Subject: driverless pallet stackers for our hire fleet

We rent out warehouse equipment and want to add a driverless pallet stacker: a truck that picks up a loaded pallet from the floor and puts it on a rack beam by itself. We would take 400 a year. Each one moves to a new site every few months, gets knocked by other trucks, and is looked after by people who have never seen one.

It must carry 1,200 kg, centred 600 mm from the fork heel, to beams 2,100 mm above the floor, within 30 seconds of lifting. Pallets are 800 x 1,200 to EN 13698-1, taken from the 800 end, and open-bottomed 1,000 x 1,200. Their openings are 100 mm high.

Doors are 2,400 high, and pipes hang at 3,600. The truck may be 1,100 wide and 1,900 long, and must turn within a radius of 1,300. Our tail lifts take 1,000 kg. Between jobs it should travel at 1.2 m/s, empty. Floors are dry indoor concrete, 5 to 40 °C, with steps of up to 4 mm at the joints and short 5 % ramps.

It works an eight-hour shift with one half-hour break, driving a third of the time and making eight high lifts an hour. It runs on 24 V and charges itself. Our docks reach the truck's side with two 100 A contacts, one above the other, 38 mm apart and centred 309 mm above the floor.

People walk around it, so ISO 3691-4 applies, and the ISO 22915 stability tests. If it dies with a load up, site staff must be able to lower the load and tow the truck away.

We take it that you have the usual truck builder's shop for sheet, machining, welding and painting, and suppliers for forgings, castings, extrusions, mouldings, rubber, gears, hydraulics, drives and electronics.

**Design reasoning**

**What the pallet and the beam ask for**

To set a pallet on a 2,100 beam, the forks must reach about 2,250: the beam, 100 of pallet foot and 50 to clear. Lowered, they must be under 100. The load weighs 11.8 kN and acts 600 behind the fork heel. The truck must also survive 3 kN on one fork tip, when a tip catches a beam.

**Legs under the forks**

A counterbalanced truck has no legs. With wheels at the fork heel and the body's mass some 300 in front of them, it needs 1,200 x 600 / 300 = 2,400 kg just to balance. The tail lift takes 1,000. Legs outside the pallet would work for the 800 pallet, but a 1,000 pallet with two 100 legs and 20 of room a side needs 1,240 of width, and we have 1,100.

So the legs run under the forks and enter the pallet with them. Both kinds of pallet are open below on that side. The load's centre then lies only 65 beyond the load wheels' pivots, and the body holds it down. The legs are S355 plate, 100 x 55, flame cut. With about 7.4 kN on each pivot, 647 from the root, the root sees 4.8 kN m / 50,400 mm³ = 95 MPa before the notch effect of its corner, which is still to be added.

**Load wheels that rise into the forks**

Each leg carries two 80 mm wheels in a rocker, so that both stay on the floor at a joint. The rocker tips 10.3 degrees each way, which lifts a tyre's top to 80 + 50 sin 10.3° = 89. The lowered fork's web starts at 84, so the tyre would hit it. The web therefore has a 76 x 64 window over each wheel.

**A mast that passes the door**

In a single-stage mast the upper carriage rollers, at 560 with the forks down, would have to climb to 2,720. The door is 2,400. Two stages solve this. Cylinders lift the inner stage by 1,260, and two leaf chains over its sheaves lift the carriage twice as far. The pipes leave room for the stage to rise from the start, so there is no free lift.

At full height the stage's foot rollers and the outer rails' top rollers are 420 apart. Load and carriage press each roller with about 12 kN. The outer rail is a 136 x 58 channel with 14 walls, and takes this couple at 12 x 0.42 / 110,900 mm³ = 45 MPa. The inner rail's 59,200 mm³ sees 85, and S355 yields at 355. How the flanges bend under the rollers is still to be worked out. Rails are sawn from mast channel. Roller diameters are picked for 0.3 of play.

**Lifting force**

The chains double the stroke, so the cylinders carry load and carriage twice and the stage once: 2 x 1,340 + 150 kg, or 27.8 kN. One cylinder in the middle, with its port, would need the height from 412 up, where the drive unit's deck reaches 459. So two stand outside the rails. Two 40 pistons give 32.7 kN at 130 bar. The 35 rods, taken as pinned over 1,324, buckle at 85 kN each and see 17.6 at relief pressure. The barrels bear 14 x 40 / 8 = 70 MPa, a fifth of their yield point. At 7.6 l/min the forks rise at 100 mm/s. Each chain carries 6.6 kN against 44.

**Stiff forks in 65 mm**

A fork is 6 mm S355, laser cut and bent to a channel 170 wide and 65 deep. Alone it would see 3.53 kN m / 13,300 mm³ = 265 MPa at the heel, too much for a truck that gets knocked. Two 15 mm ribs inside raise the modulus to about 35,000, and the stress falls to about 100 MPa. With 3 kN on the tip as well, the heel sees (3.53 + 3 x 1.15) kN m / 35,000 mm³ = 200 MPa, which it survives. Carriage, rollers and mast have yet to be calculated for this one-sided load. The forks measure 560 across, which leaves 20 a side between the EN pallet's outer blocks.

**One wheel that drives and steers**

Two driven wheels steered by their speeds do not suit fixed load wheels 865 behind them: they would have to slide sideways to turn. One wheel that steers 90 degrees each way turns the truck about the load wheels' line, and the bumper's corner then sweeps 1,134.

The laden truck needs about 2,000 x 9.81 x 0.02 x 0.115 = 45 N m on the level and 158 N m on a 5 % ramp. The motor gives 3.8 N m rated and 11 peak. Through 24:1 at 95 % that is 86 and 250 N m. One gear pair of 24:1 at module 2 would need a wheel over 800 across, so there are two pairs, 19:97 and 17:80. They sit in a sand-cast iron case with 1.5 degrees of draft, milled at its joint, bores and seats.

Turning the standing wheel takes roughly 0.7 x 4,700 N x 17.5 mm = 58 N m. The servo gives 1.27 x 200 x 0.8 = 203. The crossed roller bearing hangs under a milled deck, which is bolted to the chassis on shims and never welded, so that heat cannot warp its seat.

**Castors that don't steal grip**

With one drive wheel in the middle, the truck needs side support. Rigid castors would lift the drive wheel off at a floor joint. Ours are sprung, 400 N each and 15 N a mm, with a stop 7 up. The truck leans atan(7 / 270) = 1.5 degrees before one is solid. Four 2 mm shims over each castor come out one by one as the drive tyre wears.

**Working among people**

Two scanners hang at the front corners and a switch edge runs round the bumper. Either of two safety channels cuts drive torque and pump, and closes the brake. No scanner looks toward the forks, so the truck only creeps that way, at 0.3 m/s. It also creeps with the forks over 285: the brake stops the empty truck at 8 x 24 / 0.115 = 1,670 N, or 0.2 g, and that would pitch a raised mast from full speed.

**Making 400 a year**

Chassis, carriage and skirt are mostly laser-cut plate, bent, welded and powder coated. This needs jigs but no moulds or dies. What another truck's knock does to the 4 mm skirt and its scanners must be worked out and tested. The red cover is a metre high. An injection tool of that size isn't worth it here, so cover and cap are vacuum formed from ABS, with rounded edges and sunk screw pockets. Motors, bearings, wheels, chains, power pack, battery and sensors are bought.

**Cables that twist and climb**

The drive motor's cables rise through the steering bearing into a loop 650 long, which twists 90 degrees. The carriage's two leads run in an energy chain over a pulley on the stage. Its carriage end floats on springs and takes up lift-chain wear.

**Assembly and rescue**

Chassis, stage and carriage are welded and painted first. Then come free wheels, deck and drive unit, and the cylinders. The carriage goes into the stage from below, and both are lowered into the outer rails. The top rollers are screwed in after that. Power parts, controls, tower and covers follow. In a breakdown, the isolator is switched off and four screws free the cover. A red knob lowers the forks, and a lockable lever releases the brake for towing.

A drive wheel that has stopped at an angle would skid. A yellow knob on the steering servo's rear shaft end turns it straight, or over for a bend. This takes 58 / (200 x 0.8) = 0.36 N m, or 15 N at the knob's rim, and 50 turns for 90 degrees.

Towing the laden truck up a 5 % ramp takes 2,000 x 9.81 x 0.07 = 1.4 kN. An eye in the middle of the 6 mm front bar would bend it, at 1,370 x 330 / 4 / 192 = 590 MPa. So the 10 mm cheeks of the drive's bay run out through the skirt and end in two eyes, where even one alone sees only 7 MPa. They stay inside the bumper's edge and below the scanners' windows. With the brake open a rope couldn't hold the truck back on a ramp, so a tow bar with two arms, pinned to both eyes, comes with each truck. It must be pinned on before the lever opens the brake: on a 5 % ramp the laden truck would roll off by itself, pushed by 2,000 x 9.81 x (0.05 - 0.02) = 590 N. The model doesn't have the bar yet.

**Check against the brief**

- 1,200 kg to a 2,100 beam: the height is met, as the forks reach 2,518 at the limit switch. The load at that height is not met yet: by estimate the truck falls short of the sideways stability test, as shown below.
- Lift time: met, 2,160 / 100 or about 22 s of the 30.
- Pallets: met for EN 13698-1; the forks' top is at 90, in openings of 100. The 1,000 x 1,200 ones fit if their outer blocks stand more than 560 apart and the middle ones are under 220 wide; the buyer must confirm both sizes.
- Width 948 of 1,100, length 1,681 of 1,900, turning radius 1,134 of 1,300: met.
- Height: met, 2,110 lowered (doors 2,400) and 3,217 at the mast's stop (pipes 3,600).
- Mass: estimated at 800 kg; to be weighed.
- Speed: met body first, 1.5 m/s, or 1.37 on a worn tyre, against 1.2. Forks first it is 0.3.
- Ramps: peak torque covers 5 %, but this is over the rated torque; the motor's heating is to be tested. The brake holds 8 %.
- Floor steps of 4: with the forks under 285, met on a new drive tyre, which leaves 6 of the 7 of spring travel, as the tyre sinks by about 1 under load. Just before a shim comes out only 4 is left, so there is no margin; to be tested. A step of 5 may then leave only 2.6 kN on the drive wheel, by estimate. A step of 10 leaves 1.6 or less, so rough floors are ruled out. Nine shims of 1 instead of four of 2 would always keep 5 of spring travel. With the forks higher, the castors will have no spring travel once they get the lock described below, so steps of 4 are not yet shown to be met there.
- Shift: 2.7 h of driving at 0.5 kW, 64 lifts of 22 s at 2.6 kW and 8 h of electronics at 0.15 kW make about 3.6 kWh, by estimate. The battery holds 3.6 and the break adds 1.2. To be tested.
- Dock contacts: met, two of 100 A, 38 apart and centred at 309.
- Temperature range and ISO 3691-4: to be tested. First we must work out in which of the standard's zones the truck may creep forks first among people, or add a scanner on that side.
- Stability: the weakest point is sideways, laden at full height. We estimate that it stands on a 4.5 % slope, but the lateral stacking test of ISO 22915 asks 6, so this is not met. Before release the castors' lean must be locked out while the forks are over 285, and the slope and the drive wheel's grip at floor joints worked out anew. The model doesn't have this lock yet. To be proved on a tilting table.
- Care by people new to it: not met yet. The model lacks labels for the order of rescue and for the shims.
- Lowering without power: met by the red needle valve; even the empty forks put 17 bar on the oil.
- Towing: not met until there is a tow bar. The brake can be locked open, a knob turns a drive wheel that has stopped at an angle, and two eyes are there for the bar. The bar itself is still to be drawn and its strength calculated.

design.py (build123d, millimetres) builds the pieces and their assembly, and ends with product, the parts list, where each made piece names the folder of its shop programs. Part 1 of 5:

FILE: design.py
"""Driverless fork-over pallet stacker: 1,200 kg, two-stage mast, one steered drive wheel.

x runs across the truck, y from the red cover to the fork tips, z up. Flat pieces lie on their own XY plane, round ones along their own Z.
"""
import functools
import math

from build123d import *


# Lift. The heights of stage and carriage are given with the forks down.
STROKE, RAISED = 1260, 525
MAST_Y = 55
OUTER_W, OUTER_H, OUTER_WALL, OUTER_X, OUTER_TOP = 136, 58, 14, 356, 1885  # channel; x of its back
INNER_W, INNER_H, INNER_WALL, INNER_X = 103, 42, 16, 304
INNER_FOOT, INNER_TOP = 90, 1902
LIP_W, LIP_T, LIP_FOOT = 24, 16, 520
LIP_BEVELS, LIP_STOCK = (8, 5), 2  # the root's bevels outside and inside, which the welds fill; stock on the track, milled off with the inner bead after welding
LIP_TRACK = 22  # milled so far in from the lip's edge: 1 past the roller
CROWN_HALF, CROWN_DEEP, CROWN_T, CROWN_NOTCH = 400, 110, 25, (130, 35)
CROWN_RIB_HALF, CROWN_RIB_H, CROWN_RIB_T = 340, 30, 25  # on the crown's rear edge
STAGE_TIE_Z, STAGE_TIE_H, STAGE_TIE_T = (490, 850), 160, 8  # bowed plates on edge, welded down both sides to the tips of the rails' front flanges
STAGE_TIE_Y, STAGE_TIE_KNEE, STAGE_TIE_ANGLES, STAGE_TIE_WELD = 76, 210, (60, 15), 4  # they pass the top tie with 25 for a finger, ISO 13854; the welds' leg keeps off the rollers' track
STAGE_ROLLER_Z, TOP_ROLLER_Z, CARRIAGE_ROLLER_Z = 150, 1830, (130, 560)  # at the stage's foot, at the outer rails' top, on the carriage
STAGE_ROLLER_D, TOP_ROLLER_D, CARRIAGE_ROLLER_D, ROLLER_W = 107.7, 70.7, 70.7, 23  # rollers are picked from graded sizes for 0.3 of play in their rail
STUB_HOLE, STUB_NECK, STUB_SEAT, STUB_SOCKET, STUB_TAP = 20.2, 12, 20, (20, 8), 20
TOP_STUB_DISC, TOP_STUB_BOLTS = (OUTER_W - 2 * OUTER_WALL - 0.5, 10), [(20, z) for z in (30, -30)]  # the disc bears on the rail's flanges; its screws stand behind the cylinder
PAD_T, PAD_SINK, PAD_SHIM, PAD_SLEEVE = 5.2, 7, 0.5, (6.4, 9, 8)  # shims under the pads set 0.3 of side play; the screws clamp steel sleeves
CHAIN_X, CHAIN_R, SHEAVE_DROP, SHEAVE_W, SHEAVE_GAP, LUG_T = 145, 52, 75, 36, 3, 12
SHEAVE_Z = INNER_TOP - SHEAVE_DROP
SHIM_T, SHEAVE_PLAY, PIN_SHIMS = 1, 0.5, 2  # shims each side of a sheave and under each circlip are picked from 0.3, 0.5 and 1 to leave this play; they take up 2 of plate and weld either way
LUG_HALF, PIN_D, PIN_SCREW = 32, 25, (6, 20)  # a set screw in each lug keeps the pin from turning
LUG_OUT = SHEAVE_W / 2 + SHEAVE_GAP + SHIM_T + SHEAVE_PLAY / 2 + LUG_T  # from the chain to a lug's outer face
CARRIER_W, CARRIER_H, CARRIER_PITCH, CARRIER_LEAD = 57, 15, 20, 6  # the energy chain, and the two leads in it
PULLEY_W, PULLEY_D = 70, 2 * CHAIN_R - CARRIER_H
PULLEY_X = -CHAIN_X + LUG_OUT + 0.5 + PULLEY_W / 2
CARRIER_ANGLE, CARRIER_ANGLE_L, CARRIER_BOLT = (30, 50, 5), 104, 42  # each end of the energy chain is screwed to an angle
END_LINK_Z, END_LINK_CLAMP, END_LINK_SCREWS, LEAD_X = (30, 80), 8, (17, 43), 5  # over the angle's foot; the end link's bar clamps the leads
TAKE_UP, TAKE_UP_ROD = (5, 43), (8, 100)  # the carriage's angle floats on two shoulder screws: travel down, and up as the lift chains stretch and wear by 2 %
TAKE_UP_SPRING = (1.2, 12.4, 28, 115)  # wire, outside, coils, free length: the pair pulls the energy chain with 24 to 75 N
RAIL_FRONT, RAIL_BACK = MAST_Y - OUTER_W / 2, MAST_Y + OUTER_W / 2
MAST_SWITCH, MAST_SWITCH_STEM, MAST_SWITCH_HEAD = (320, 1734), OUTER_WALL + 1, (38, 46, 11)  # it sees the front lip up to 1,214 of stroke, and there ends the lift
TRAVEL_SWITCH, SWITCH_L, SWITCH_GAP = (280, 187), 45, 2  # it sees the inner rail as long as the forks are under 285
LIFTING_EYE_X, LIFTING_EYE_T, LIFTING_EYE_W, LIFTING_EYE_D, LIFTING_EYE_Z = 314, 12, 72, 36, (1825, 1870, 1912, 1995)  # foot, heel, knee, top

# Cylinders
CYL_X, CYL_Y, ROD_D, BARREL_D, BARREL_BORE = 384, 28, 35, 48, 40
GLAND_TOP, GLAND_L, GLAND_THREAD = 1838, 66, 20
PISTON_L, BASE_L, BASE_PLUG, CYL_SHELF_T = 54, 30, 10, 20
BARREL_TOP = GLAND_TOP - GLAND_L + GLAND_THREAD
ROD_FOOT = BARREL_TOP - STROKE
BARREL_FOOT = ROD_FOOT - PISTON_L - BASE_PLUG
CYL_FOOT = BARREL_FOOT - BASE_L
EYE_Z, EYE_T = 1602, 15

# Carriage and forks: 1,150 x 170 x 65 and 560 across, 20 a side inside the 600 between the blocks of an EN 13698-1 pallet; also for open-bottomed 1,000 x 1,200 pallets
FORK_X, FORK_W, FORK_H, FORK_T, FORK_L, FORK_TOP, FORK_HEEL = 195, 170, 65, 6, 1150, 90, 235
BACKREST_HALF, BACKREST_T, BACKREST_FOOT, BACKREST_TOP, BACKREST_CUT = 390, 12, 40, 585, (60, 100)
BACKREST_Y = FORK_HEEL - BACKREST_T
NOSE_L, NOSE_T, NOSE_HALF, NOSE_FLANGE, FLANGE_TAPER = 150, 15, 35, 40, 110  # the tip wedges over the fork's whole width
NOSE_Y, NOSE_STRAIGHT, NOSE_LAP = FORK_HEEL + FORK_L - NOSE_L, 45, 65  # both ribs run on under the nose
REST_PAD, REST_PAD_YS = (80, 40, 5), (640, 900)  # on slack chains the forks lie on the legs
TYRE_WINDOW = (76, 64, 12)  # across, along, corner radius: over each load wheel, which rises into the lowered fork's web as its rocker tips
CARRIAGE_X, CARRIAGE_T, CARRIAGE_FRONT = 250, 20, 31
RIB_T, RIB_OFF, RIB_Y, RIB_TAPER, RIB_TOP, RIB_WAY = 15, 55, 130, 900, 420, (1130, 65)  # the tip sensor's lead crosses a rib through a window
BEAM_Y, BEAM_Z, BEAM_T = 85, 200, 20
TIP_SENSOR_Y, TIP_LENS_Z, PALLET_CAMERA_Z, PALLET_SWITCH = 1200, 19, 75, (70, 115)

# Chassis
EDGE_BREAK = 0.4  # x 45 degrees, on the large plates' cut edges that a hand meets; small plates are tumbled. Neither is drawn
JIG_HOLE, LEG_JIG_HOLES, RIB_JIG_HOLES = 6.6, [(260, 20), (385, 85)], [(185, 150), (800, 56)]  # legs and fork ribs are screwed down by these while their edges are broken
LEG_W, LEG_T, LEG_TOP, LEG_END, LEG_WINDOW = 100, 55, 78, 1110, (80, 190)
LEG_FOOT = LEG_TOP - LEG_T
LEG_ROOT_R, LEG_ROOT_LAND = 24, 6  # the root's round is sunk into the wing, clear of the fork's rib, and runs out at 45 degrees so far short of the rail, for its weld
LOAD_Y, LOAD_PITCH, LOAD_D, LOAD_W, AXLE_D = 770, 100, 80, 60, 17  # each pair of load wheels rocks on one pivot
ROCKER_H, ROCKER_T, AXLE_GAP, PIVOT_D, PIVOT_PIN_D, AXLE_PIN_D = 34, 8, 1, 15, 4, 3
ROCKER_STOP, ROCKER_STOP_HOLE, ROCKER_STOP_SCREW = 25, 15, (6, 16)  # a screw in the leg stands in a hole of the rocker
PIVOT_Z, PIVOT_PIN, ROCKER_OFF = LOAD_D / 2 - LEG_FOOT, (LEG_W + LEG_WINDOW[0]) / 4, LOAD_W / 2 + AXLE_GAP
LEG_TIE_W, LEG_TIE_T = 60, 50
SIDE_X, SIDE_T, SEAT_Y, SIDE_BACK, SIDE_FOOT = 410, 6, -140, 80, 45
SIDE_OUT = SIDE_X + SIDE_T
SIDE_TOP = [(SIDE_BACK, 1375), (24, 1402), (4, 1486), (SEAT_Y, 1466)]
LAMP_AT, LIFT_HOLE_AT, BAND_SCREW_Y, ISOLATOR_AT = (-58, 1428), (-70, 1364), -50, (-32, 612)
BULKHEAD_T, BULKHEAD_TOP, BAY_HALF = 10, 1440, 165
WALL_Y = RAIL_FRONT - BULKHEAD_T
CHEEK_T, DECK_T, DECK_FRONT, TOP_TIE_T = 10, 20, -222, 20
TOW_EYE, TOW_EYE_D, TOW_EYE_R = (-271, 110), 14, 17  # on each cheek, through the skirt: inside the bumper's edge and below the scanners' windows
LEDGE, LEDGE_X, DECK_BOLT_YS, DECK_ROOM = 30, 173, (-180, -42), 3  # the deck is milled flat on both faces, and is bolted to two ledges of the painted chassis
DECK_SHIM_T = 2  # picked in steps of 0.05, so that the deck lies on all four before its bolts are drawn
CASTOR_AT, CASTOR_H, CASTOR_D, CASTOR_TRAIL, CASTOR_PLATE, CASTOR_BOLTS, CASTOR_SHELF_T = (270, -140), 147, 100, 35, (104, 84, 10), (80, 60), 12
CASTOR_SHIMS, CASTOR_SHIM_T = 4, 2  # one comes out for each 2 that the drive tyre wears, which is spent at 10
CASTOR_SHELF_Z = CASTOR_H + CASTOR_SHIMS * CASTOR_SHIM_T
BATTERY, BATTERY_Y, BATTERY_Z, BATTERY_SHELF_T, BATTERY_BOLTS = (520, 190, 300), -123, 768, 8, (550, 140)
TOP_TIE_Z = BULKHEAD_TOP + TOP_TIE_T
ANCHOR_NOTCH = (50, 90)  # room in the bulkhead for a spanner on the chain anchors' nuts

# Bent sheet: thickness, half of the middle face, then (angle, inner radius, length) of each leg; all sizes on the face that is outside at a positive angle
SKIRT_Y, SKIRT_FOOT, SKIRT_TOP = -256, 76, 236
SKIRT = (4, 220, [(10, 12, 130), (35, 12, 104.6), (45, 8, 159)])
SKIRT_SCREWS, SKIRT_SCREW_Z, SKIRT_SIDE_SCREWS = 107, 175, [(-60, 110), (-60, 205)]
SKIRT_GAP, SKIRT_SHIM_W = 2, 30  # between skirt and side plate; shims are picked from 1, 2 and 3 to fill it
GUSSET_FROM, GUSSET_TO, GUSSET_TIP, GUSSET_T, GUSSET_Z = 265, 342, (372, -258), 4, (176, 232)
BUMPER_HALF, BUMPER_Y, BUMPER_R, BUMPER_END, BUMPER_T, EDGE_H = 442, -264, 76, 25, 10, 38
SCANNER_TOP, BRACKET_T, BRACKET_HALF = 212, 6, 36
SCANNER_S, SCANNER_OFF = 62, 48  # along the skirt's corner facet, and out from it: the axis stands 4 beyond the skirt's side, so that it sees down the truck's flank
BUMPER_HOLE_AT, BUMPER_HOLE_D = (412, -226), 30
GUARD_Y = 64
GUARD = (3, BAY_HALF + 8, [(90, 3, GUARD_Y - RAIL_FRONT)])
FORK = (FORK_T, FORK_W / 2, [(90, 8, FORK_H)])
BAND_Y, BAND_Z, BAND_H = -212, 1286, 78
BAND = (3, 315, [(40, 20, 124), (50, 8, 102)])
TALK_X, BAND_SENSOR_S, BAND_LAMP_S = 214, 38, 84
BAND_RIB_T, BAND_RIB_DEEP, BAND_RIB_END = 5, 40, -118

# Covers
COVER_T, COVER_HOLE, COVER_ROUND, RIM_ROUND, COVER_Y, COVER_FOOT, COVER_TOP, COVER_HALF = 3, 7, 10, 7, -255, 240, 1240, 404
COVER_PLAN = [(326, COVER_Y), (367, -229), (COVER_HALF, SEAT_Y)]
COVER_TUCK = [(*COVER_PLAN[1], 310), (335, -249, COVER_FOOT), (390, -174, COVER_FOOT)]  # the lower corners draw in toward the skirt
PANEL_DEEP, PANEL_SLOPE, PANEL_TOP_HALF, PANEL_FOOT_HALF, PANEL_FOOT = 12, 32, 251, 172, 445
SCOOP_X, SCOOP_DEEP, SCOOP_FOOT, SCOOP_TOP = 75, 13, 264, 318
POCKET_X, POCKET_R, POCKET_PITCH, POCKET_FIRST, POCKET_SCREW_X = 406, 27, 127, 386, 392
POCKET_Z, CAP_POCKET_Z = [POCKET_FIRST + k * POCKET_PITCH for k in range(7)], 1392
COVER_SCREW_Z = (POCKET_Z[0], POCKET_Z[-1])
CAP_Y, CAP_FOOT, CAP_BACK, CAP_LIP_Z, CAP_LIP_X = -240, 1326, -25, 1466, 409.5
CAP_PLAN = [(322, CAP_Y), (363, -218), (COVER_HALF, SEAT_Y), (CAP_LIP_X, CAP_BACK)]
CAP_SIDE = [(SEAT_Y, CAP_FOOT), (-216, 1330), (CAP_Y, 1336), (CAP_Y, 1455), (-205, 1506), (CAP_BACK, 1550)]
CAP_SHOULDER = [(372, -203, 1462), (CAP_LIP_X, CAP_BACK, 1522), (380, CAP_BACK, 1550)]
CAP_CORNER = [(324, -239, 1440), (363, -218, 1452), (340, -222, 1479)]
CAP_NOTCH_HALF, CAP_NOTCH_Y = 75, -95
SADDLE_DEEP, SADDLE_HALF, SADDLE_SLOPE, SADDLE_BACK = 14, 130, 130, -62  # the dish in the cap's top: depth, half of its floor, width of a flank, y of the floor's end
CHARGE_Y, CHARGE_W, CHARGE_FOOT, CHARGE_TOP, CHARGE_DEEP, CHARGE_TAB, CHARGE_T = -18, 165, 255, 470, 31, 520, 3
CHARGE_WAY_D, SCANNER_WAY_D = 50, 16
BRUSH_Z, BRUSH_BOLTS, DOCK_EYES, CHARGE_TAB_SCREWS, CHARGE_WAY = 309, (136, 70), [(-66, 432), (22, 432)], [(-78, 500), (0, 500)], (-56, 309)
FLANK_SCREW_Z, FLANK_SCREW_OUT, HOUSING_LUG = (315, 402), 15, (20, 23, 4)

# Sensor tower
POST_W, POST_D, POST_WALL, POST_R, POST_Y, POST_TOP, POST_FOOT_T, POST_BOLTS = 140, 70, 5, 8, -55, 2072, 10, (184, 50)
POST_FRONT, POST_FOOT = POST_Y - POST_D / 2, TOP_TIE_Z + POST_FOOT_T
CASE_W, CASE_D, CASE_FOOT, CASE_TOP, CASE_T = 250, 60, 1570, 1804, 2
CASE_Z, CASE_H = (CASE_FOOT + CASE_TOP) / 2, CASE_TOP - CASE_FOOT
SCREEN_CASE = (CASE_T, CASE_W / 2, [(90, 2, CASE_D)])
SCREEN_BACK = (CASE_T, CASE_H / 2, [(90, 2, CASE_D - CASE_T)])
SCREEN_Z, SCREEN_CUT, SCREEN_BOLTS, BUTTON_X, BUTTON_Z = 1719, (222, 146), (190, 110), 32, 1604
CASE_BOLTS, CASE_WAY_Z, CASE_SIDE_SCREWS = (90, 100), 1690, (36, 100)  # behind the face, apart; they hold the leads' tie mounts, which are not drawn
CRADLE_HALF, CRADLE_T = 61, 3
CRADLE_Z, CRADLE_BOLTS, LIDAR_Y, LIDAR_SCREWS = 1850, (76, 50), -218, [(-164, 1858), (-140, 1872)]
CRADLE_H, CRADLE_SIDE = 80, [(-142, 1890), (-205, CRADLE_Z), (-108, CRADLE_Z), (-98, 1810)]  # the cheeks stay above the lidar's window
HOOD_TOP, HOOD_FRONT, HOOD_CHIN, HOOD_FOOT, HOOD_ARCH = 2082, -275, 2005, 1895, 102
HOOD_T, ROOF_T = 2, 4
HOOD_HALF, HOOD_BACK = POST_W / 2 + HOOD_T, POST_Y + POST_D / 2
HOOD_SCREWS, AERIAL_AT = [(-55, 1920), (-55, 2000)], (-40, 2042)
HOOD_FLOOR_Z, HOOD_FLOOR_DEEP, HEAD_WAY_Z, TOP_CAMERA_Y = 2008, 70, 1975, -215
YOKE, YOKE_Y = (2, 51, [(90, 2, 54)]), -234
SPOT_AT, SPOT_DEEP, SPOT_H, DEPTH_CAMERA_AT, DEPTH_CAMERA_H = (-243, 2045), 48, 40, (-252, 1972), 34
AIM_DOWN, AIM_RANGE, AIM_ARM = 30, 10, 17  # lamp and camera each turn on one screw a side, and are clamped by a second in an arc slot: the spot falls 3.5 m ahead, and the camera sees the floor from 1.2 m

# Drive unit; sizes along its axles count from the wheel's middle
STEER_Y, WHEEL_D, WHEEL_W, WHEEL_PCD = -95, 230, 70, 58
FAST, SLOW, STEER = (1.5, 19, 97), (2, 17, 80), (2, 22, 110)
BACKLASH, END_PLAY, TIGHT, SLIDING, LEAD_IN = 0.1, 0.2, 0.02, 0.01, 1  # a bearing's housing is TIGHT under its size, N7, or SLIDING over it, H7
LAY_UP = SLOW[0] * (SLOW[1] + SLOW[2]) / 2
MOTOR_UP = LAY_UP + FAST[0] * (FAST[1] + FAST[2]) / 2
STEER_OFF = STEER[0] * (STEER[1] + STEER[2]) / 2
MOTOR_FACE, MOTOR_D, MOTOR_L, MOTOR_SPIGOT, MOTOR_PCD, MOTOR_EARS, MOTOR_EAR_T = 38, 130, 120, (50, 9), 152, (20, 160, 200, 340), 8  # it is screwed on from outside, with its pinion
BRAKE_D, BRAKE_L, BRAKE_FLANGE_T, BRAKE_PCD = 103, 49.8, 7, 90
RELEASE_Z, RELEASE_REACH = 24, 95  # the hand release's pivots on the brake, and its lever's end
NOSE_END, NOSE_R, CASE_WALL, CASE_FLOOR, CASE_JOINT, CASE_HEAD, LID_T, DRAFT = -8, 41, 40, 49, 96, 265, 8, 1.5
CASE_OUTSIDE, CASE_INSIDE = [(0, 94), (LAY_UP, 87), (MOTOR_UP, 67)], [(0, 86), (LAY_UP, 79), (MOTOR_UP, 51)]  # height and radius of each lobe
LID_BOLTS = [(s * x, y) for x, y in ((58, -75), (92, 22), (84, 125), (43, 226)) for s in (1, -1)]
LID_DOWELS, OIL_PLUGS = [(88, -48), (-73, MOTOR_UP)], [(0, -58), (0, 52)]  # drain; filler and level
LID_JACKS = [(-x, y) for x, y in LID_DOWELS]  # two lid screws, run into these threads, lift the lid off
MAIN_SEAT, LAY_SEAT, FAST_AT, FAST_W, SLOW_AT, SLOW_W = 2, 42, 55, 14, 70, 22
LID_SPOT = CASE_JOINT + LID_T
LAY_BOSS, END_CAP = CASE_WALL - 3.5, (28, 4)  # an anvil backs the lay shaft through the cap's bore while its second bearing is pressed on
HEAD_BOLTS, HEAD_DOWELS = [(x, y) for x in (56, 80) for y in (22, -22)], [(52, 0), (76, 0)]
DISC_T, DISC_RIM, SLEW_H, SLEW_INNER_PCD, SLEW_OUTER_PCD, SLEW_BOLTS, SLEW_SINK, SPACER_H = 22, 2, 25, 112, 187, 12, 8.6, 12
DISC_Z = WHEEL_D / 2 + CASE_HEAD
SLEW_Z = DISC_Z + DISC_T
DECK_Z = SLEW_Z + SLEW_H + SPACER_H
DECK_TOP = DECK_Z + DECK_T
STEER_BOLTS, STEER_REDUCER, DECK_PILOT, STEER_PILOT = (74, 74), 40, 86, 48
STEER_FLAG_ANGLE, STEER_SWITCH_ANGLE, STEER_STOP_ANGLE = 120, 24, 12  # each way from the front: a flag trips its switch at 92 degrees of steering, and meets its stop at 99

# Electrics on the bulkhead and the controller plate: middle (x, z), size, screw pitch
TRACTION_DRIVE = ((265, 300), (150, 190, 62), (130, 170))
STEERING_DRIVE = ((-115, 660), (150, 110, 48), (130, 90))
CONTACTOR, SECOND_CONTACTOR = (((232, z), (70, 110, 68), (0, 90)) for z in (650, 520))
FUSE = ((312, 650), (40, 130, 34), (0, 110))
STEERING_FUSE = ((296, 500), (36, 96, 30), (0, 80))
COMPUTER = ((-215, 1325), (210, 160, 58), (190, 146))
SAFETY = ((-255, 1165), (120, 120, 78), (100, 106))
CONVERTER = ((-80, 1160), (130, 100, 38), (110, 86))
NETWORK = ((225, 1355), (110, 90, 34), (90, 76))
BOARD_AT, BOARD_SIZE, BOARD_T, STANDOFF_H = (205, 1190), (190, 110), 1.6, 10
BOARD_BOLTS = [(x, s * y) for x, y in ((-90, 50), (0, 33), (90, 50)) for s in (1, -1)]
PLATE_Z, PLATE_SIZE, PLATE_T, PLATE_BOLTS = 1255, (690, 330), 6, (666, 306)
PLATE_Y = WALL_Y - PLATE_T
PACK_AT, PACK_BOLT_X, PACK_BOLT_DROP, PACK_FOOT_T = (-280, -115, 470), (-88, 75), 18, 10
WIRE_BOX_X, JUNCTION_X, JUNCTION_BOLT, BUSH_HOLE = 20, 76, 40, 20
# P-clips on the deck: bundle, from its axis to the screw, straight run and arc of the lining; and where they stand
HOSE_CLIP, HOSE_CLIPS = (12, 13.5, 5.9, 289), [(-60, -214), (140, -214)]
LOOM_CLIP, LOOM_AT, LOOM_RISE, LOOP_X, LOOP_TOP = (22, 19, 8.4, 301), (110, -170), 12, 62, 700
BOARD_PLUGS, PLUG_H = [(22 * k - 11 * (n - 1), y) for y, n in ((-42, 8), (42, 5)) for k in range(n)], 11

PITCH = {3: 0.5, 4: 0.7, 5: 0.8, 6: 1, 8: 1.25, 10: 1.5, 12: 1.75, 16: 2}
CLEAR = {3: 3.4, 4: 4.5, 5: 5.5, 6: 6.6, 8: 9, 10: 11, 12: 13.5, 16: 17.5}
UP, DOWN, RIGHT, LEFT, BACK, FRONT = (0, 0, 1), (0, 0, -1), (1, 0, 0), (-1, 0, 0), (0, 1, 0), (0, -1, 0)
CUT = Mode.SUBTRACT


# ---------------------------------------------------------------- features

def aim(at, way, x=None):
    """A place whose z axis points along way."""
    return Location(Plane(at, x or ((0, 1, 0) if abs(way[0]) > 0.99 else Vector(1, 0, 0) - Vector(way) * way[0]), way))


def grid(centre, pitch):
    """The corners of a bolt pattern."""
    return sorted({(centre[0] + i * pitch[0] / 2, centre[1] + j * pitch[1] / 2) for i in (-1, 1) for j in (-1, 1)})


def polar(diameter, angles, centre=(0, 0)):
    return [(centre[0] + diameter / 2 * math.cos(math.radians(a)), centre[1] + diameter / 2 * math.sin(math.radians(a))) for a in angles]


def paired(points):
    return [(s * x, y) for x, y in points for s in (1, -1)]


def symmetric(half):
    """A whole outline from its right half."""
    return [*half, *((-x, *rest) for x, *rest in reversed(half))]


def outline(points, mode=Mode.ADD):
    """A polygon in the open sketch; a third number rounds that corner."""
    face = Face(Wire.make_polygon([p[:2] for p in points]))
    for x, y, radius in (p for p in points if len(p) > 2):
        face = face.fillet_2d(radius, [face.vertices().sort_by_distance((x, y, 0))[0]])
    add(face if face.normal_at().Z > 0 else -face, mode=mode)


def holes(points, d):
    with Locations(*points):
        Circle(d / 2, mode=CUT)


def aiming_holes(pivot, d, up=1):
    """A pivot's hole, and the arc slot for the clamping screw behind it; up is -1 where the sketch's y runs down."""
    holes([pivot], d)
    add(SlotArc(Edge.make_three_point_arc(*polar(2 * AIM_ARM, [up * (AIM_DOWN + k * AIM_RANGE) for k in (-1, 0, 1)], pivot)), d, mode=Mode.PRIVATE), mode=CUT)


def block(x, y, z, r=0, mode=Mode.ADD):
    """A box between the given limits in the open part; r rounds its upright edges."""
    box = Solid.make_box(x[1] - x[0], y[1] - y[0], z[1] - z[0], Plane((x[0], y[0], z[0])))
    add(box.fillet(r, box.edges().filter_by(Axis.Z)) if r else box, mode=mode)


def rod(d, at, way, length, mode=Mode.ADD):
    add(Solid.make_cylinder(d / 2, length, Plane(at, z_dir=way)), mode=mode)


def posts(d, points, z, mode=Mode.ADD):
    """Upright round bosses, or bores, from z[0] to z[1]."""
    add([Solid.make_cylinder(d / 2, z[1] - z[0], Plane((*p, z[0]))) for p in points], mode=mode)


def tapped(d, at, way, depth):
    """A blind thread; its core hole runs three pitches deeper."""
    rod(d, at, way, depth, CUT)
    rod(round(d - PITCH[d], 1), at, way, depth + 3 * PITCH[d], CUT)


def spun(points):
    """A body of revolution from (radius, z) corners."""
    revolve(Face(Wire.make_polygon([(r, 0, z) for r, z in points])), Axis.Z)


def lead_in(d, at, way):
    """The chamfer at a bore's mouth; way points into the bore."""
    add(Solid.make_cone(d / 2 + LEAD_IN, d / 2, LEAD_IN, Plane(at, z_dir=way)), mode=CUT)


def contour(steps, start=0, edge=0.5, inside=False):
    """(radius, z) along a turned face given as (diameter, length) steps, with its outer corners chamfered."""
    way, z, points = -1 if inside else 1, start, []
    for k, (d, length) in enumerate(steps):
        proud = [edge > 0 and (n in (-1, len(steps)) or way * (d - steps[n][0]) > 2 * edge + 0.4) for n in (k - 1, k + 1)]
        points += [(d / 2 - way * edge, z), (d / 2, z + edge)] if proud[0] else [(d / 2, z)]
        z += length
        points += [(d / 2, z - edge), (d / 2 - way * edge, z)] if proud[1] else [(d / 2, z)]
    return points


def half_section(outside, bore=None, start=0, edge=0.5):
    length = sum(step[1] for step in outside)
    points = contour(outside, start, edge) + (contour(bore, start, edge, True)[::-1] if bore else [(0, start + length), (0, start)])
    return Face(Wire.make_polygon([(r, 0, z) for r, z in points]))


def groove(d, z, width, inside=False):
    ring = Solid.make_cylinder(d / 2, width, Plane((0, 0, z)))
    add(ring if inside else Solid.make_cylinder(200, width, Plane((0, 0, z))) - ring, mode=CUT)


def key_shape(width, length):
    """The outline of a DIN 6885 A key that lies along y."""
    r, half = width / 2, (length - width) / 2
    return Face(Wire([Edge.make_line((r, -half), (r, half)), Edge.make_three_point_arc((r, half), (0, half + r), (-r, half)),
                      Edge.make_line((-r, half), (-r, -half)), Edge.make_three_point_arc((-r, -half), (0, -half - r), (r, -half))]))


def key_place(key):
    """Where a key (width, height, length, shaft, depth in the shaft, z of its middle) lies on its shaft: toward +x."""
    return aim((key[3] / 2 - key[4], 0, key[5]), RIGHT)


def key_seat(key):
    extrude(key_place(key) * key_shape(key[0], key[2]), key[1], dir=RIGHT, mode=CUT)


def keyway_top(key):
    return key[3] / 2 - key[4] + key[1] + 0.3


def hub_keyway(key):
    block((0, keyway_top(key)), (-key[0] / 2, key[0] / 2), (-200, 200), mode=CUT)


def gear_outline(module, teeth):
    """Involute teeth of 20 degrees, one of them on +x."""
    pitch = module * teeth / 2
    base, tip, root = pitch * math.cos(math.radians(20)), pitch + module, pitch - 1.25 * module
    involute = lambda r: math.tan(math.acos(min(base / r, 1))) - math.acos(min(base / r, 1))
    half = lambda r: (math.pi * module / 2 - BACKLASH) / (2 * pitch) + involute(pitch) - involute(r)
    at = lambda r, a: (r * math.cos(a), r * math.sin(a), 0)
    low, edges = max(base, root), []
    for k in range(teeth):
        mid, step = 2 * math.pi * k / teeth, 2 * math.pi / teeth
        for s in (-1, 1):
            edges.append(Edge.make_three_point_arc(*(at(r, mid + s * half(r)) for r in (low, (low + tip) / 2 - 0.15 * module, tip))))
            if low > root:
                edges.append(Edge.make_line(at(root, mid + s * half(low)), at(low, mid + s * half(low))))
        edges.append(Edge.make_three_point_arc(at(tip, mid - half(tip)), at(tip, mid), at(tip, mid + half(tip))))
        edges.append(Edge.make_three_point_arc(at(root, mid + half(low)), at(root, mid + step / 2), at(root, mid + step - half(low))))
    face = Face(Wire.combine(edges)[0])
    return face if face.normal_at().Z > 0 else -face


def tip_diameter(module, teeth):
    return module * (teeth + 2)


def k_factor(t, radius):
    return 0.38 if radius <= t else 0.43 if radius <= 3 * t else 0.5


def bend_zones(bent):
    """For each bend, in the flat: where it starts and ends, and where its leg's sharp corner would lie."""
    t, corner, legs = bent
    zones = []
    for angle, radius, length in legs:
        setback = (radius + t if angle > 0 else radius) * math.tan(math.radians(abs(angle) / 2))
        end = corner - setback + math.radians(abs(angle)) * (radius + k_factor(t, radius) * t)
        zones.append((corner - setback, end, end - setback))
        corner = end - setback + length
    return zones


def flat_x(bent, leg, s=None):
    """Where a point s along a leg (or the leg's end) lies in the flat."""
    return bend_zones(bent)[leg][2] + (bent[2][leg][2] if s is None else s)


def folded(blank, bent):
    """The blank, bent alike on both sides of x = 0; a positive angle bends up."""
    t, zones = bent[0], bend_zones(bent)
    strip = lambda a, b: (blank & Face(Wire.make_polygon([(min(a, b), -2000), (max(a, b), -2000), (max(a, b), 2000), (min(a, b), 2000)]))).faces()
    parts = [Solid.extrude(f, (0, 0, t)) for f in strip(-zones[0][0], zones[0][0])]
    for s in (1, -1):
        place = Location()
        for (start, end, _), (angle, radius, _), (stop, *_) in zip(zones, bent[2], [*zones[1:], (2000,)]):
            axis = Vector(s * start, 0, t + radius if angle > 0 else -radius)
            for box in (f.bounding_box() for f in strip(s * start, s * end)):
                section = Face(Wire.make_polygon([(s * start, y, z) for y, z in ((box.min.Y, 0), (box.max.Y, 0), (box.max.Y, t), (box.min.Y, t))]))
                parts.append(place * Solid.revolve(section, abs(angle), Axis(axis, (0, -s * angle, 0))))
            place = place * Location(axis) * Location((0, 0, 0), (0, -s * angle, 0)) * Location(-axis - Vector(s * (end - start), 0, 0))
            parts += [place * Solid.extrude(f, (0, 0, t)) for f in strip(s * end, s * stop)]
    return parts[0].fuse(*parts[1:], tol=1e-5).clean()


def facet(a, b, c, inside):
    """The plane through three points, facing away from a fourth."""
    normal = (Vector(b) - Vector(a)).cross(Vector(c) - Vector(a)).normalized()
    return Vector(a), normal if normal.dot(Vector(a) - Vector(inside)) > 0 else -normal


def faceted(facets, radius, less=0, both=True):
    """The convex body inside these planes and their mirror images, its edges rounded, shrunk by less."""
    core = Solid.make_box(1400, 900, 2000, Plane((-700, -600, 0)))
    for point, normal in facets:
        for s in (1, -1) if both and abs(normal.X) > 1e-6 else (1,):
            at = point - normal * radius
            core = core.split(Plane((s * at.X, at.Y, at.Z), z_dir=(s * normal.X, normal.Y, normal.Z)), Keep.BOTTOM).solid()
    return core.offset_3d([], radius - less, kind=Kind.ARC)


# ---------------------------------------------------------------- chassis

def leg_blank():
    inner, outer = FORK_X - LEG_W / 2, FORK_X + LEG_W / 2
    relief = OUTER_X - OUTER_H - LEG_ROOT_LAND - outer
    with BuildSketch() as blank:
        outline([(inner, RAIL_FRONT), (SIDE_X, RAIL_FRONT), (SIDE_X, RAIL_BACK, 20), (outer + relief, RAIL_BACK), (outer, RAIL_BACK - relief, LEG_ROOT_R),
                 (outer, LEG_END, 6), (inner, LEG_END, 6)])
        with Locations((FORK_X, LOAD_Y)):
            RectangleRounded(*LEG_WINDOW, 5, mode=CUT)
        holes(LEG_JIG_HOLES, JIG_HOLE)
    return blank.sketch


def make_right_leg():
    with BuildPart() as leg:
        extrude(leg_blank(), LEG_T)
        rod(PIVOT_D, (FORK_X + LEG_W / 2, LOAD_Y, PIVOT_Z), LEFT, LEG_W, CUT)
        rod(PIVOT_PIN_D, (FORK_X + PIVOT_PIN, LOAD_Y, 0), UP, LEG_T, CUT)
        rod(ROCKER_STOP_SCREW[0], (FORK_X - LEG_W / 2, LOAD_Y + ROCKER_STOP, PIVOT_Z), RIGHT, LEG_W / 2, CUT)
    return leg.part


def make_left_leg():
    with BuildPart() as leg:
        add(make_right_leg().mirror(Plane.YZ))
    return leg.part


ROCKER_AXLES = paired([(LOAD_PITCH / 2, 0)])


def rocker_blank():
    """The pivot's bush has the axles' diameter outside."""
    with BuildSketch() as blank:
        SlotCenterToCenter(LOAD_PITCH, ROCKER_H)
        holes([(0, 0), *ROCKER_AXLES], AXLE_D)
        holes(paired([(ROCKER_STOP, 0)]), ROCKER_STOP_HOLE)
    return blank.sketch


def make_rocker():
    with BuildPart() as rocker:
        extrude(rocker_blank(), ROCKER_T)
        for x, _ in ROCKER_AXLES:
            rod(AXLE_PIN_D, (x, ROCKER_H / 2, ROCKER_T / 2), FRONT, ROCKER_H, CUT)
    return rocker.part


LEG_TIE_L = 2 * FORK_X - LEG_W
WIRE_BOX_BOLTS = [(WIRE_BOX_X + s * 42, 0) for s in (1, -1)]


def make_leg_tie():
    with BuildPart() as tie:
        Box(LEG_TIE_L, LEG_TIE_W, LEG_TIE_T, align=(Align.CENTER, Align.CENTER, Align.MAX))
        for x, y in WIRE_BOX_BOLTS:
            tapped(5, (x, y, 0), DOWN, 10)
    return tie.part


HOSE_Z, ENCODER_WAY = CYL_FOOT - 52, (200, 182)
PACK_BOLTS = [(PACK_AT[0] + x, PACK_AT[2] - PACK_BOLT_DROP) for x in PACK_BOLT_X]
WALL_UNITS, PLATE_UNITS = (TRACTION_DRIVE, STEERING_DRIVE, CONTACTOR, SECOND_CONTACTOR, FUSE, STEERING_FUSE), (COMPUTER, SAFETY, CONVERTER, NETWORK)


def bolts_of(units):
    return [p for at, _, pitch in units for p in grid(at, pitch)]


def make_bulkhead():
    z = ISOLATOR_AT[1]
    with BuildPart() as plate:
        with BuildSketch():
            outline(symmetric([(BAY_HALF, DECK_TOP + DECK_ROOM), (BAY_HALF, LEG_FOOT), (SIDE_X, LEG_FOOT), (SIDE_X, HOSE_Z - 25), (OUTER_X + 4, HOSE_Z - 25, 8), (OUTER_X + 4, HOSE_Z + 25, 8), (SIDE_X, HOSE_Z + 25),
                               (SIDE_X, z - 55), (OUTER_X, z - 55, 8), (OUTER_X, z + 55, 8), (SIDE_X, z + 55), (SIDE_X, BULKHEAD_TOP)]))
            holes(bolts_of(WALL_UNITS) + grid((0, PLATE_Z), PLATE_BOLTS), 6)
            holes(PACK_BOLTS, 10)
            holes([ENCODER_WAY], BUSH_HOLE)
            holes([TRAVEL_SWITCH], 12)
            with Locations(*paired([(CHAIN_X, BULKHEAD_TOP)])):
                RectangleRounded(ANCHOR_NOTCH[0], 2 * ANCHOR_NOTCH[1], 12, mode=CUT)
        extrude(amount=BULKHEAD_T)
    return plate.part


ISOLATOR_BOLTS = grid(ISOLATOR_AT, (80, 80))
BRUSH_SCREWS = grid((CHARGE_Y, BRUSH_Z), BRUSH_BOLTS)


def side_blank():
    with BuildSketch() as blank:
        outline([(SEAT_Y, SIDE_FOOT, 6), (SIDE_BACK, SIDE_FOOT, 6), *((*p, 6) for p in SIDE_TOP)])
        holes([LIFT_HOLE_AT], 44)
        holes([LAMP_AT], 12)
        holes([(BAND_SCREW_Y, BAND_Z)], CLEAR[5])
        holes(SKIRT_SIDE_SCREWS, 6)
    return blank.sketch


def make_right_side():
    with BuildPart() as plate:
        with BuildSketch():
            add(side_blank())
            holes([ISOLATOR_AT], 58)
            holes(ISOLATOR_BOLTS + CHARGE_TAB_SCREWS, 5)
            holes(BRUSH_SCREWS, 6)
            holes([CHARGE_WAY], CHARGE_WAY_D)
        extrude(amount=SIDE_T)
    return plate.part


LEFT_STOP_AT = (-85, ISOLATOR_AT[1] + 90)


def make_left_side():
    with BuildPart() as plate:
        with BuildSketch():
            add(side_blank())
            holes([LEFT_STOP_AT], 22.3)
        extrude(amount=SIDE_T)
    return plate.part


def channel(w, h, wall):
    """Its back lies on the x axis."""
    with BuildSketch() as section:
        Rectangle(w, h, align=(Align.CENTER, Align.MIN))
        with Locations((0, wall)):
            Rectangle(w - 2 * wall, h, align=(Align.CENTER, Align.MIN), mode=CUT)
    return section.sketch


def top_stub_holes(hand):
    """In a rail's back; hand is 1 on the right and -1 on the left."""
    return [(hand * y, 0, TOP_ROLLER_Z - LEG_TOP + z) for y, z in TOP_STUB_BOLTS]


def outer_rail(hand):
    with BuildPart() as rail:
        extrude(channel(OUTER_W, OUTER_H, OUTER_WALL), OUTER_TOP - LEG_TOP)
        for at in top_stub_holes(hand):
            rod(CLEAR[8], at, BACK, OUTER_WALL, CUT)
    return rail.part


def make_right_rail():
    with BuildPart() as rail:
        add(outer_rail(1))
        rod(12, (-OUTER_W / 2, OUTER_X - MAST_SWITCH[0], MAST_SWITCH[1] - LEG_TOP), RIGHT, OUTER_WALL, CUT)
    return rail.part


def make_left_rail():
    return outer_rail(-1)


def make_lifting_eye():
    foot, heel, knee, top = LIFTING_EYE_Z
    back, r = RAIL_BACK + LIFTING_EYE_W, LIFTING_EYE_W / 2
    with BuildPart() as eye:
        with BuildSketch():
            outline([(RAIL_BACK, foot), (RAIL_BACK + 20, foot, 6), (RAIL_BACK + 20, heel, 20), (back, knee, 20), (back, top, r - 4), (RAIL_BACK, top, r - 4)])
            holes([(RAIL_BACK + r, top - r)], LIFTING_EYE_D)
        extrude(amount=LIFTING_EYE_T)
    return eye.part


BAR_Y, BAR_T = SKIRT_Y + SKIRT[0], 6
LEDGE_Z, LEDGE_END = DECK_Z - DECK_SHIM_T - LEDGE, WALL_Y - DECK_ROOM
DECK_BOLTS = paired([(LEDGE_X, y) for y in DECK_BOLT_YS])


def make_cheek():
    """Its front end is a towing eye."""
    (y, z), r = TOW_EYE, TOW_EYE_R
    with BuildPart() as cheek:
        with BuildSketch():
            outline([(WALL_Y, SKIRT_FOOT + 4), (WALL_Y, LEDGE_Z), (DECK_FRONT, LEDGE_Z), (DECK_FRONT, SKIRT_TOP - 6, 10), (BAR_Y, SKIRT_TOP - 26, 5),
                     (BAR_Y, z + r, 2), (y - r, z + r, r - 1), (y - r, z - r, r - 1), (BAR_Y, z - r, 2), (BAR_Y, SKIRT_FOOT + 4, 5)])
            holes([TOW_EYE], TOW_EYE_D)
            with Locations((-120, 310)):
                RectangleRounded(90, 130, 25, mode=CUT)
        extrude(amount=CHEEK_T)
    return cheek.part


def make_deck_ledge():
    with BuildPart() as ledge:
        block((-LEDGE / 2, LEDGE / 2), (DECK_FRONT, LEDGE_END), (0, LEDGE))
        posts(12, [(0, y) for y in DECK_BOLT_YS], (0, LEDGE), CUT)
    return ledge.part


def make_deck_shim():
    with BuildPart() as shim:
        with BuildSketch():
            RectangleRounded(LEDGE, LEDGE, 4)
            holes([(0, 0)], CLEAR[12])
        extrude(amount=DECK_SHIM_T)
    return shim.part


def make_front_bar():
    with BuildPart() as bar:
        with BuildSketch():
            Rectangle(2 * BAY_HALF, 32)
            holes(paired([(SKIRT_SCREWS, 0)]), 6)
        extrude(amount=BAR_T)
    return bar.part


SLEW_ANGLES = range(0, 360, 360 // SLEW_BOLTS)
SLEW_INNER, SLEW_OUTER = polar(SLEW_INNER_PCD, SLEW_ANGLES), polar(SLEW_OUTER_PCD, SLEW_ANGLES)
STEER_STOPS, STEER_SWITCHES, STEER_FLAGS = (polar(SLEW_OUTER_PCD, (270 - a, 270 + a)) for a in (STEER_STOP_ANGLE, STEER_SWITCH_ANGLE, STEER_FLAG_ANGLE))
RING_SCREWS = polar(SLEW_OUTER_PCD, [a for a in SLEW_ANGLES if a not in (270 - STEER_FLAG_ANGLE, STEER_FLAG_ANGLE - 90)])
STEER_SCREWS = grid((STEER_OFF, 0), STEER_BOLTS)
DECK_BORES = [((0, 0), DECK_PILOT), ((STEER_OFF, 0), STEER_PILOT)]  # bored in the set-up that faces the bearing's seat: they give the steering gears their centres
CLIP_SCREWS = [(x, y + HOSE_CLIP[1]) for x, y in HOSE_CLIPS] + [(LOOM_AT[0], LOOM_AT[1] + LOOM_CLIP[1])]


def make_deck(stock=0):
    """stock stands in the two bores."""
    wall, front, half, tail = LEDGE_END - STEER_Y, DECK_FRONT - STEER_Y, LEDGE_X + LEDGE / 2, BAY_HALF - DECK_ROOM
    with BuildPart() as deck:
        with BuildSketch():
            outline(symmetric([(half, front, 10), (half, wall, 4), (tail, wall, 2), (tail, GUARD_Y - GUARD[0] - DECK_ROOM - STEER_Y, 4)]))
            for at, d in DECK_BORES:
                holes([at], d - 2 * stock)
            holes(SLEW_INNER, CLEAR[8])
            holes(STEER_STOPS, 10)
            holes(STEER_SWITCHES, 12)
            holes(STEER_SCREWS, 6)
            holes([(x, y - STEER_Y) for x, y in CLIP_SCREWS], 5)
            holes([(x, y - STEER_Y) for x, y in DECK_BOLTS], CLEAR[12])
        extrude(amount=DECK_T)
        if not stock:
            for (at, d), z, way in zip(DECK_BORES, (0, DECK_T), (UP, DOWN)):
                lead_in(d, (*at, z), way)
    return deck.part


def guard_blank():
    """It closes the drive's bay on the load side."""
    with BuildSketch() as blank:
        Rectangle(2 * flat_x(GUARD, 0), DECK_TOP - LEG_TOP, align=(Align.CENTER, Align.MIN))
    return blank.sketch


def make_drive_guard():
    with BuildPart() as guard:
        add(folded(guard_blank(), GUARD))
    return guard.part


EDGE_WAY, TOP_TIE_WAYS = (375, -110), [(-135, -70), (MAST_SWITCH[0], -50)]

def make_castor_shelf():
    inner = BAY_HALF + CHEEK_T
    with BuildPart() as shelf:
        with BuildSketch():
            outline([(inner, WALL_Y), (inner, -210), (340, -210, 10), (SIDE_X, SEAT_Y + 5), (SIDE_X, WALL_Y)])
            holes(grid(CASTOR_AT, CASTOR_BOLTS), 8)
            holes([EDGE_WAY], BUSH_HOLE)
        extrude(amount=CASTOR_SHELF_T)
    return shelf.part


def make_castor_shim():
    with BuildPart() as shim:
        with BuildSketch():
            RectangleRounded(*CASTOR_PLATE[:2], 8)
            holes(grid((0, 0), CASTOR_BOLTS), CLEAR[8])
        extrude(amount=CASTOR_SHIM_T)
    return shim.part


def make_battery_shelf():
    with BuildPart() as shelf:
        with BuildSketch():
            outline(symmetric([(300, DECK_FRONT, 10), (340, SEAT_Y + 5, 10), (SIDE_X, SEAT_Y + 5), (SIDE_X, SEAT_Y + 25), (300, SEAT_Y + 25, 10), (300, WALL_Y)]))
            holes(grid((0, BATTERY_Y), BATTERY_BOLTS), 8)
        extrude(amount=BATTERY_SHELF_T)
    return shelf.part


FRONT_RUN, REAR_RUN = MAST_Y - CHAIN_R, MAST_Y + CHAIN_R
TOP_TIE_BACK = [(CHAIN_X + 45, RAIL_FRONT), (CHAIN_X + 25, FRONT_RUN + 22)]
CARRIER_BOLTS, JUNCTION_BOLTS = paired([(CARRIER_BOLT, 0)]), paired([(JUNCTION_BOLT, 0)])


def make_top_tie():
    with BuildPart() as tie:
        with BuildSketch():
            outline(symmetric([(SIDE_X, SEAT_Y + 8), (SIDE_X, RAIL_FRONT), *((*p, 10) for p in TOP_TIE_BACK)]))
            holes(paired([(CHAIN_X, FRONT_RUN)]), CLEAR[16])
            holes(grid((0, POST_Y), POST_BOLTS), 10)
            holes([(PULLEY_X + x, FRONT_RUN) for x, _ in CARRIER_BOLTS], 8)
            holes(TOP_TIE_WAYS, BUSH_HOLE)
            with Locations((0, POST_Y)):
                SlotOverall(110, 44, mode=CUT)
        extrude(amount=TOP_TIE_T)
    return tie.part


COVER_LUG_T, COVER_LUG_BACK = 6, 0.05  # the lugs stand back by their paint


def make_cover_lug():
    with BuildPart() as lug:
        with BuildSketch():
            outline([(SIDE_X - POCKET_SCREW_X, -16), (SIDE_X - POCKET_SCREW_X, 16), (-12, 16, 6), (-12, -16, 6)])
            holes([(0, 0)], 6)
        extrude(amount=COVER_LUG_T)
    return lug.part


def make_cylinder_shelf():
    with BuildPart() as shelf:
        with BuildSketch():
            outline([(OUTER_X, RAIL_FRONT), (SIDE_X, RAIL_FRONT), (SIDE_X, SIDE_BACK - 10), (OUTER_X, SIDE_BACK + 10)])
            holes([(CYL_X, CYL_Y)], 30.4)
        extrude(amount=CYL_SHELF_T)
    return shelf.part


EYE_HALF, EYE_BORE = 36, BARREL_D + 0.6


def make_cylinder_eye():
    with BuildPart() as eye:
        with BuildSketch():
            outline([(OUTER_X - CYL_X, -EYE_HALF), (32, -EYE_HALF, 22), (32, EYE_HALF, 22), (OUTER_X - CYL_X, EYE_HALF),
                     (OUTER_X - CYL_X, 14), (0, 14), (0, -14), (OUTER_X - CYL_X, -14)])  # the rail closes it
            holes([(0, 0)], EYE_BORE)
        extrude(amount=EYE_T)
        rod(6, (0, -EYE_HALF, EYE_T / 2), BACK, EYE_HALF, CUT)
    return eye.part


# ---------------------------------------------------------------- skirt and bumper

SKIRT_H = SKIRT_TOP - SKIRT_FOOT
SCANNER_WAY_Z = SCANNER_TOP - 24
SCANNER_TURN = SKIRT[2][0][0] + SKIRT[2][1][0]
SKIRT_FACET = Location(polar(2 * SKIRT[2][0][2], [SKIRT[2][0][0]], (SKIRT[1], SKIRT_Y))[0], (0, 0, SCANNER_TURN))
SCANNER_AT = (SKIRT_FACET * Location((SCANNER_S, -SCANNER_OFF))).position


def skirt_blank():
    with BuildSketch() as blank:
        Rectangle(2 * flat_x(SKIRT, 2), SKIRT_H, align=(Align.CENTER, Align.MAX))
        holes(paired([(SKIRT_SCREWS, SKIRT_FOOT - SKIRT_SCREW_Z), *((flat_x(SKIRT, 2) + y, SKIRT_FOOT - z) for y, z in SKIRT_SIDE_SCREWS)]), 8)
        holes(paired([(flat_x(SKIRT, 1, SCANNER_S), SKIRT_FOOT - SCANNER_WAY_Z)]), SCANNER_WAY_D)
        with Locations(*paired([(BAY_HALF + CHEEK_T / 2, SKIRT_FOOT - TOW_EYE[1])])):  # for the towing eyes
            RectangleRounded(CHEEK_T + 6, 2 * TOW_EYE_R + 6, 3, mode=CUT)
    return blank.sketch


def make_skirt():
    with BuildPart() as skirt:
        add(folded(skirt_blank(), SKIRT))
    return skirt.part


def make_skirt_shim():
    (y, low), (_, high) = SKIRT_SIDE_SCREWS
    with BuildPart() as shim:
        with BuildSketch():
            with Locations((y, (low + high) / 2)):
                RectangleRounded(SKIRT_SHIM_W, high - low + SKIRT_SHIM_W, 4)
            holes(SKIRT_SIDE_SCREWS, 8)
        extrude(amount=SKIRT_GAP)
    return shim.part


def make_skirt_gusset():
    """It leads what brushes along the skirt past the scanner."""
    on_skirt = lambda x: (x, SKIRT_Y + (x - SKIRT[1]) * math.tan(math.radians(SKIRT[2][0][0])))
    with BuildPart() as gusset:
        with BuildSketch():
            outline([on_skirt(GUSSET_FROM), on_skirt(GUSSET_TO), (*GUSSET_TIP, 3), (GUSSET_FROM, on_skirt(GUSSET_FROM)[1] - 4)])
        extrude(amount=GUSSET_T)
    return gusset.part


def bumper_line(out, end=BUMPER_END):
    """The bumper's plan, out from its inner edge."""
    return symmetric([(BUMPER_HALF + out, end), (BUMPER_HALF + out, BUMPER_Y - out, BUMPER_R + out)])


EDGE_SCREWS = paired([(150, BUMPER_Y - 9), *polar(2 * (BUMPER_R + 9), [-45], (BUMPER_HALF - BUMPER_R, BUMPER_Y + BUMPER_R)), (BUMPER_HALF + 10, -10)])


def make_bumper_plate():
    with BuildPart() as plate:
        with BuildSketch():
            outline(bumper_line(20))
            outline(symmetric([(SIDE_OUT + SKIRT_GAP, 100), (SIDE_OUT + SKIRT_GAP, SEAT_Y - 10, 5), (335, -226, 20), (210, SKIRT_Y + 8, 20)]), CUT)
            holes(EDGE_SCREWS, CLEAR[5])
            holes(paired([BUMPER_HOLE_AT]), BUMPER_HOLE_D)
        extrude(amount=BUMPER_T)
    return plate.part


SCANNER_BOLTS = paired([(20, 0)])


def make_scanner_bracket():
    with BuildPart() as bracket:
        with BuildSketch():
            outline(symmetric([(BRACKET_HALF, SCANNER_OFF), (BRACKET_HALF, -33, 14)]))
            holes(SCANNER_BOLTS, CLEAR[4])
        extrude(amount=BRACKET_T)
    return bracket.part


# ---------------------------------------------------------------- mast stage

STAGE_L, LIP_L = INNER_TOP - INNER_FOOT, INNER_TOP - LIP_FOOT


def make_inner_rail():
    with BuildPart() as rail:
        extrude(channel(INNER_W, INNER_H, INNER_WALL), STAGE_L)
        rod(STUB_HOLE, (0, 0, STAGE_ROLLER_Z - INNER_FOOT), BACK, INNER_WALL, CUT)
    return rail.part


def make_rail_lip():
    """Its root lies on x = 0 and its outer face on y = 0."""
    outer, inner = LIP_BEVELS
    with BuildPart() as lip:
        with BuildSketch():
            outline([(outer, 0), (LIP_W, 0), (LIP_W, LIP_T), (inner, LIP_T), (0, LIP_T - inner), (0, outer)])
        extrude(amount=LIP_L)
    return lip.part


def make_crown():
    half, deep = CROWN_NOTCH[0] / 2, CROWN_NOTCH[1]
    with BuildPart() as crown:
        with BuildSketch():
            outline(symmetric([(half - 10, deep, 10), (half, 0, 4), (CROWN_HALF + 4, 0, 8), (CROWN_HALF + 4, CROWN_DEEP - 30, 10), (CROWN_HALF - 40, CROWN_DEEP + 4, 10)]))
            holes(paired([(CYL_X, CYL_Y)]), CLEAR[12])
        extrude(amount=CROWN_T)
    return crown.part


def make_crown_rib():
    with BuildPart() as rib:
        with BuildSketch():
            outline(symmetric([(CROWN_RIB_HALF, 0), (CROWN_RIB_HALF, CROWN_RIB_H / 3), (CROWN_RIB_HALF - 2 * CROWN_RIB_H, CROWN_RIB_H, 40)]))
        extrude(amount=CROWN_RIB_T)
    return rib.part


def stage_tie_bends():
    """Along its rear face: behind the top tie, forward to the knee, and in front of the carriage's cheek to the flange's tip."""
    steep, shallow = map(math.radians, STAGE_TIE_ANGLES)
    arm = (INNER_X - INNER_H - STAGE_TIE_KNEE) / math.cos(shallow)
    knee_y = MAST_Y - INNER_W / 2 + INNER_WALL - STAGE_TIE_WELD + arm * math.sin(shallow)
    slant, radius = (STAGE_TIE_Y - knee_y) / math.sin(steep), 1.5 * STAGE_TIE_T
    return STAGE_TIE_T, STAGE_TIE_KNEE - slant * math.cos(steep), [(STAGE_TIE_ANGLES[0], radius, slant), (STAGE_TIE_ANGLES[1] - STAGE_TIE_ANGLES[0], radius, arm)]


STAGE_TIE = stage_tie_bends()


def stage_tie_blank():
    with BuildSketch() as blank:
        Rectangle(2 * flat_x(STAGE_TIE, 1), STAGE_TIE_H, align=(Align.CENTER, Align.MIN))
    return blank.sketch


def make_stage_tie():
    with BuildPart() as tie:
        add(folded(stage_tie_blank(), STAGE_TIE))
    return tie.part


def make_carrier_bracket():
    """The energy chain's middle stands over the origin, with the upright leg on its -y side."""
    foot, high, wall = CARRIER_ANGLE
    half, heel = CARRIER_ANGLE_L / 2, -CARRIER_H / 2 - wall
    with BuildPart() as bracket:
        block((-half, half), (heel, heel + foot), (0, wall))
        block((-half, half), (heel, heel + wall), (0, high))
        posts(CLEAR[8], CARRIER_BOLTS, (0, wall), CUT)
        for x, z in paired([END_LINK_SCREWS]):
            rod(4, (x, heel, z), BACK, wall, CUT)
    return bracket.part


TAKE_UP_WASHER = (8.4, 24, 2)  # it seats the spring, and stops the angle's upright leg
TAKE_UP_SEAT = TAKE_UP_ROD[1] - TAKE_UP_WASHER[2]
TAKE_UP_FITTED = TAKE_UP_SEAT - TAKE_UP[0] - CARRIER_ANGLE[2]


def make_carrier_spring():
    wire, outside, *_ = TAKE_UP_SPRING
    with BuildPart() as spring:
        add(ring(outside - 2 * wire, outside, TAKE_UP_FITTED))
    return spring.part


def make_sheave_lug():
    with BuildPart() as lug:
        with BuildSketch():
            outline(symmetric([(LUG_HALF, -LUG_HALF, LUG_HALF - 1), (LUG_HALF, SHEAVE_DROP)]))
            holes([(0, 0)], PIN_D)
        extrude(amount=LUG_T)
        rod(PIN_SCREW[0], (0, 0, LUG_T / 2), RIGHT, LUG_HALF, CUT)
    return lug.part


# Turned pieces: (diameter, length) steps outside and inside; grooves (diameter, z, width) for DIN 471 circlips
STUB = [(20, 8), (40, STUB_NECK), (30.01, STUB_SEAT)]
TOP_STUB = [TOP_STUB_DISC, (40, OUTER_X - OUTER_WALL - INNER_X - STUB_SEAT - TOP_STUB_DISC[1] - 6), STUB[2]]
PAD, PAD_L, PAD_HOLE, PAD_COUNTERBORE = [(STUB_SOCKET[0] - 0.2, STUB_SOCKET[1]), (40, PAD_T)], STUB_SOCKET[1] + PAD_T, PAD_SLEEVE[1] + 0.2, (11, PAD_SINK)
SHEAVE, SHEAVE_BORE, SHEAVE_TREAD = [(112, SHEAVE_W)], [(52 - TIGHT, 15), (46, 6), (52 - TIGHT, 15)], (2 * CHAIN_R - 12, 5, SHEAVE_W - 10)
SHEAVE_SPACER, SHEAVE_SPACER_BORE = [(32, SHEAVE_GAP)], [(25.2, SHEAVE_GAP)]  # one lies each side of a sheave, and two between its inner rings
PULLEY, PULLEY_BORE, PULLEY_TREAD = [(112, PULLEY_W)], [(25.2, PULLEY_W)], (PULLEY_D, 5, PULLEY_W - 10)
PIN_GRIP = 2 * LUG_OUT + PIN_SHIMS * SHIM_T + SHEAVE_PLAY
SHEAVE_PIN, SHEAVE_PIN_CLIP = [(34, 4), (PIN_D - 0.02, PIN_GRIP + 5)], (23.9, 4 + PIN_GRIP, 1.3)
PULLEY_PIN, PULLEY_PIN_CLIP = [(34, 4), (PIN_D - 0.02, PIN_GRIP + PULLEY_W + 6)], (23.9, 5 + PIN_GRIP + PULLEY_W, 1.3)
AXLE_L = 2 * (ROCKER_OFF + ROCKER_T)
AXLE, AXLE_PINS, PIVOT = [(AXLE_D - 0.02, AXLE_L)], (ROCKER_T / 2, AXLE_L - ROCKER_T / 2), [(PIVOT_D - 0.05, LEG_W)]


def roller_stub(steps):
    end = (0, 0, sum(step[1] for step in steps))
    with BuildPart() as stub:
        revolve(half_section(steps), Axis.Z)
        rod(STUB_SOCKET[0], end, DOWN, STUB_SOCKET[1], CUT)
        tapped(6, end, DOWN, STUB_TAP)
    return stub.part


def make_roller_stub():
    return roller_stub(STUB)
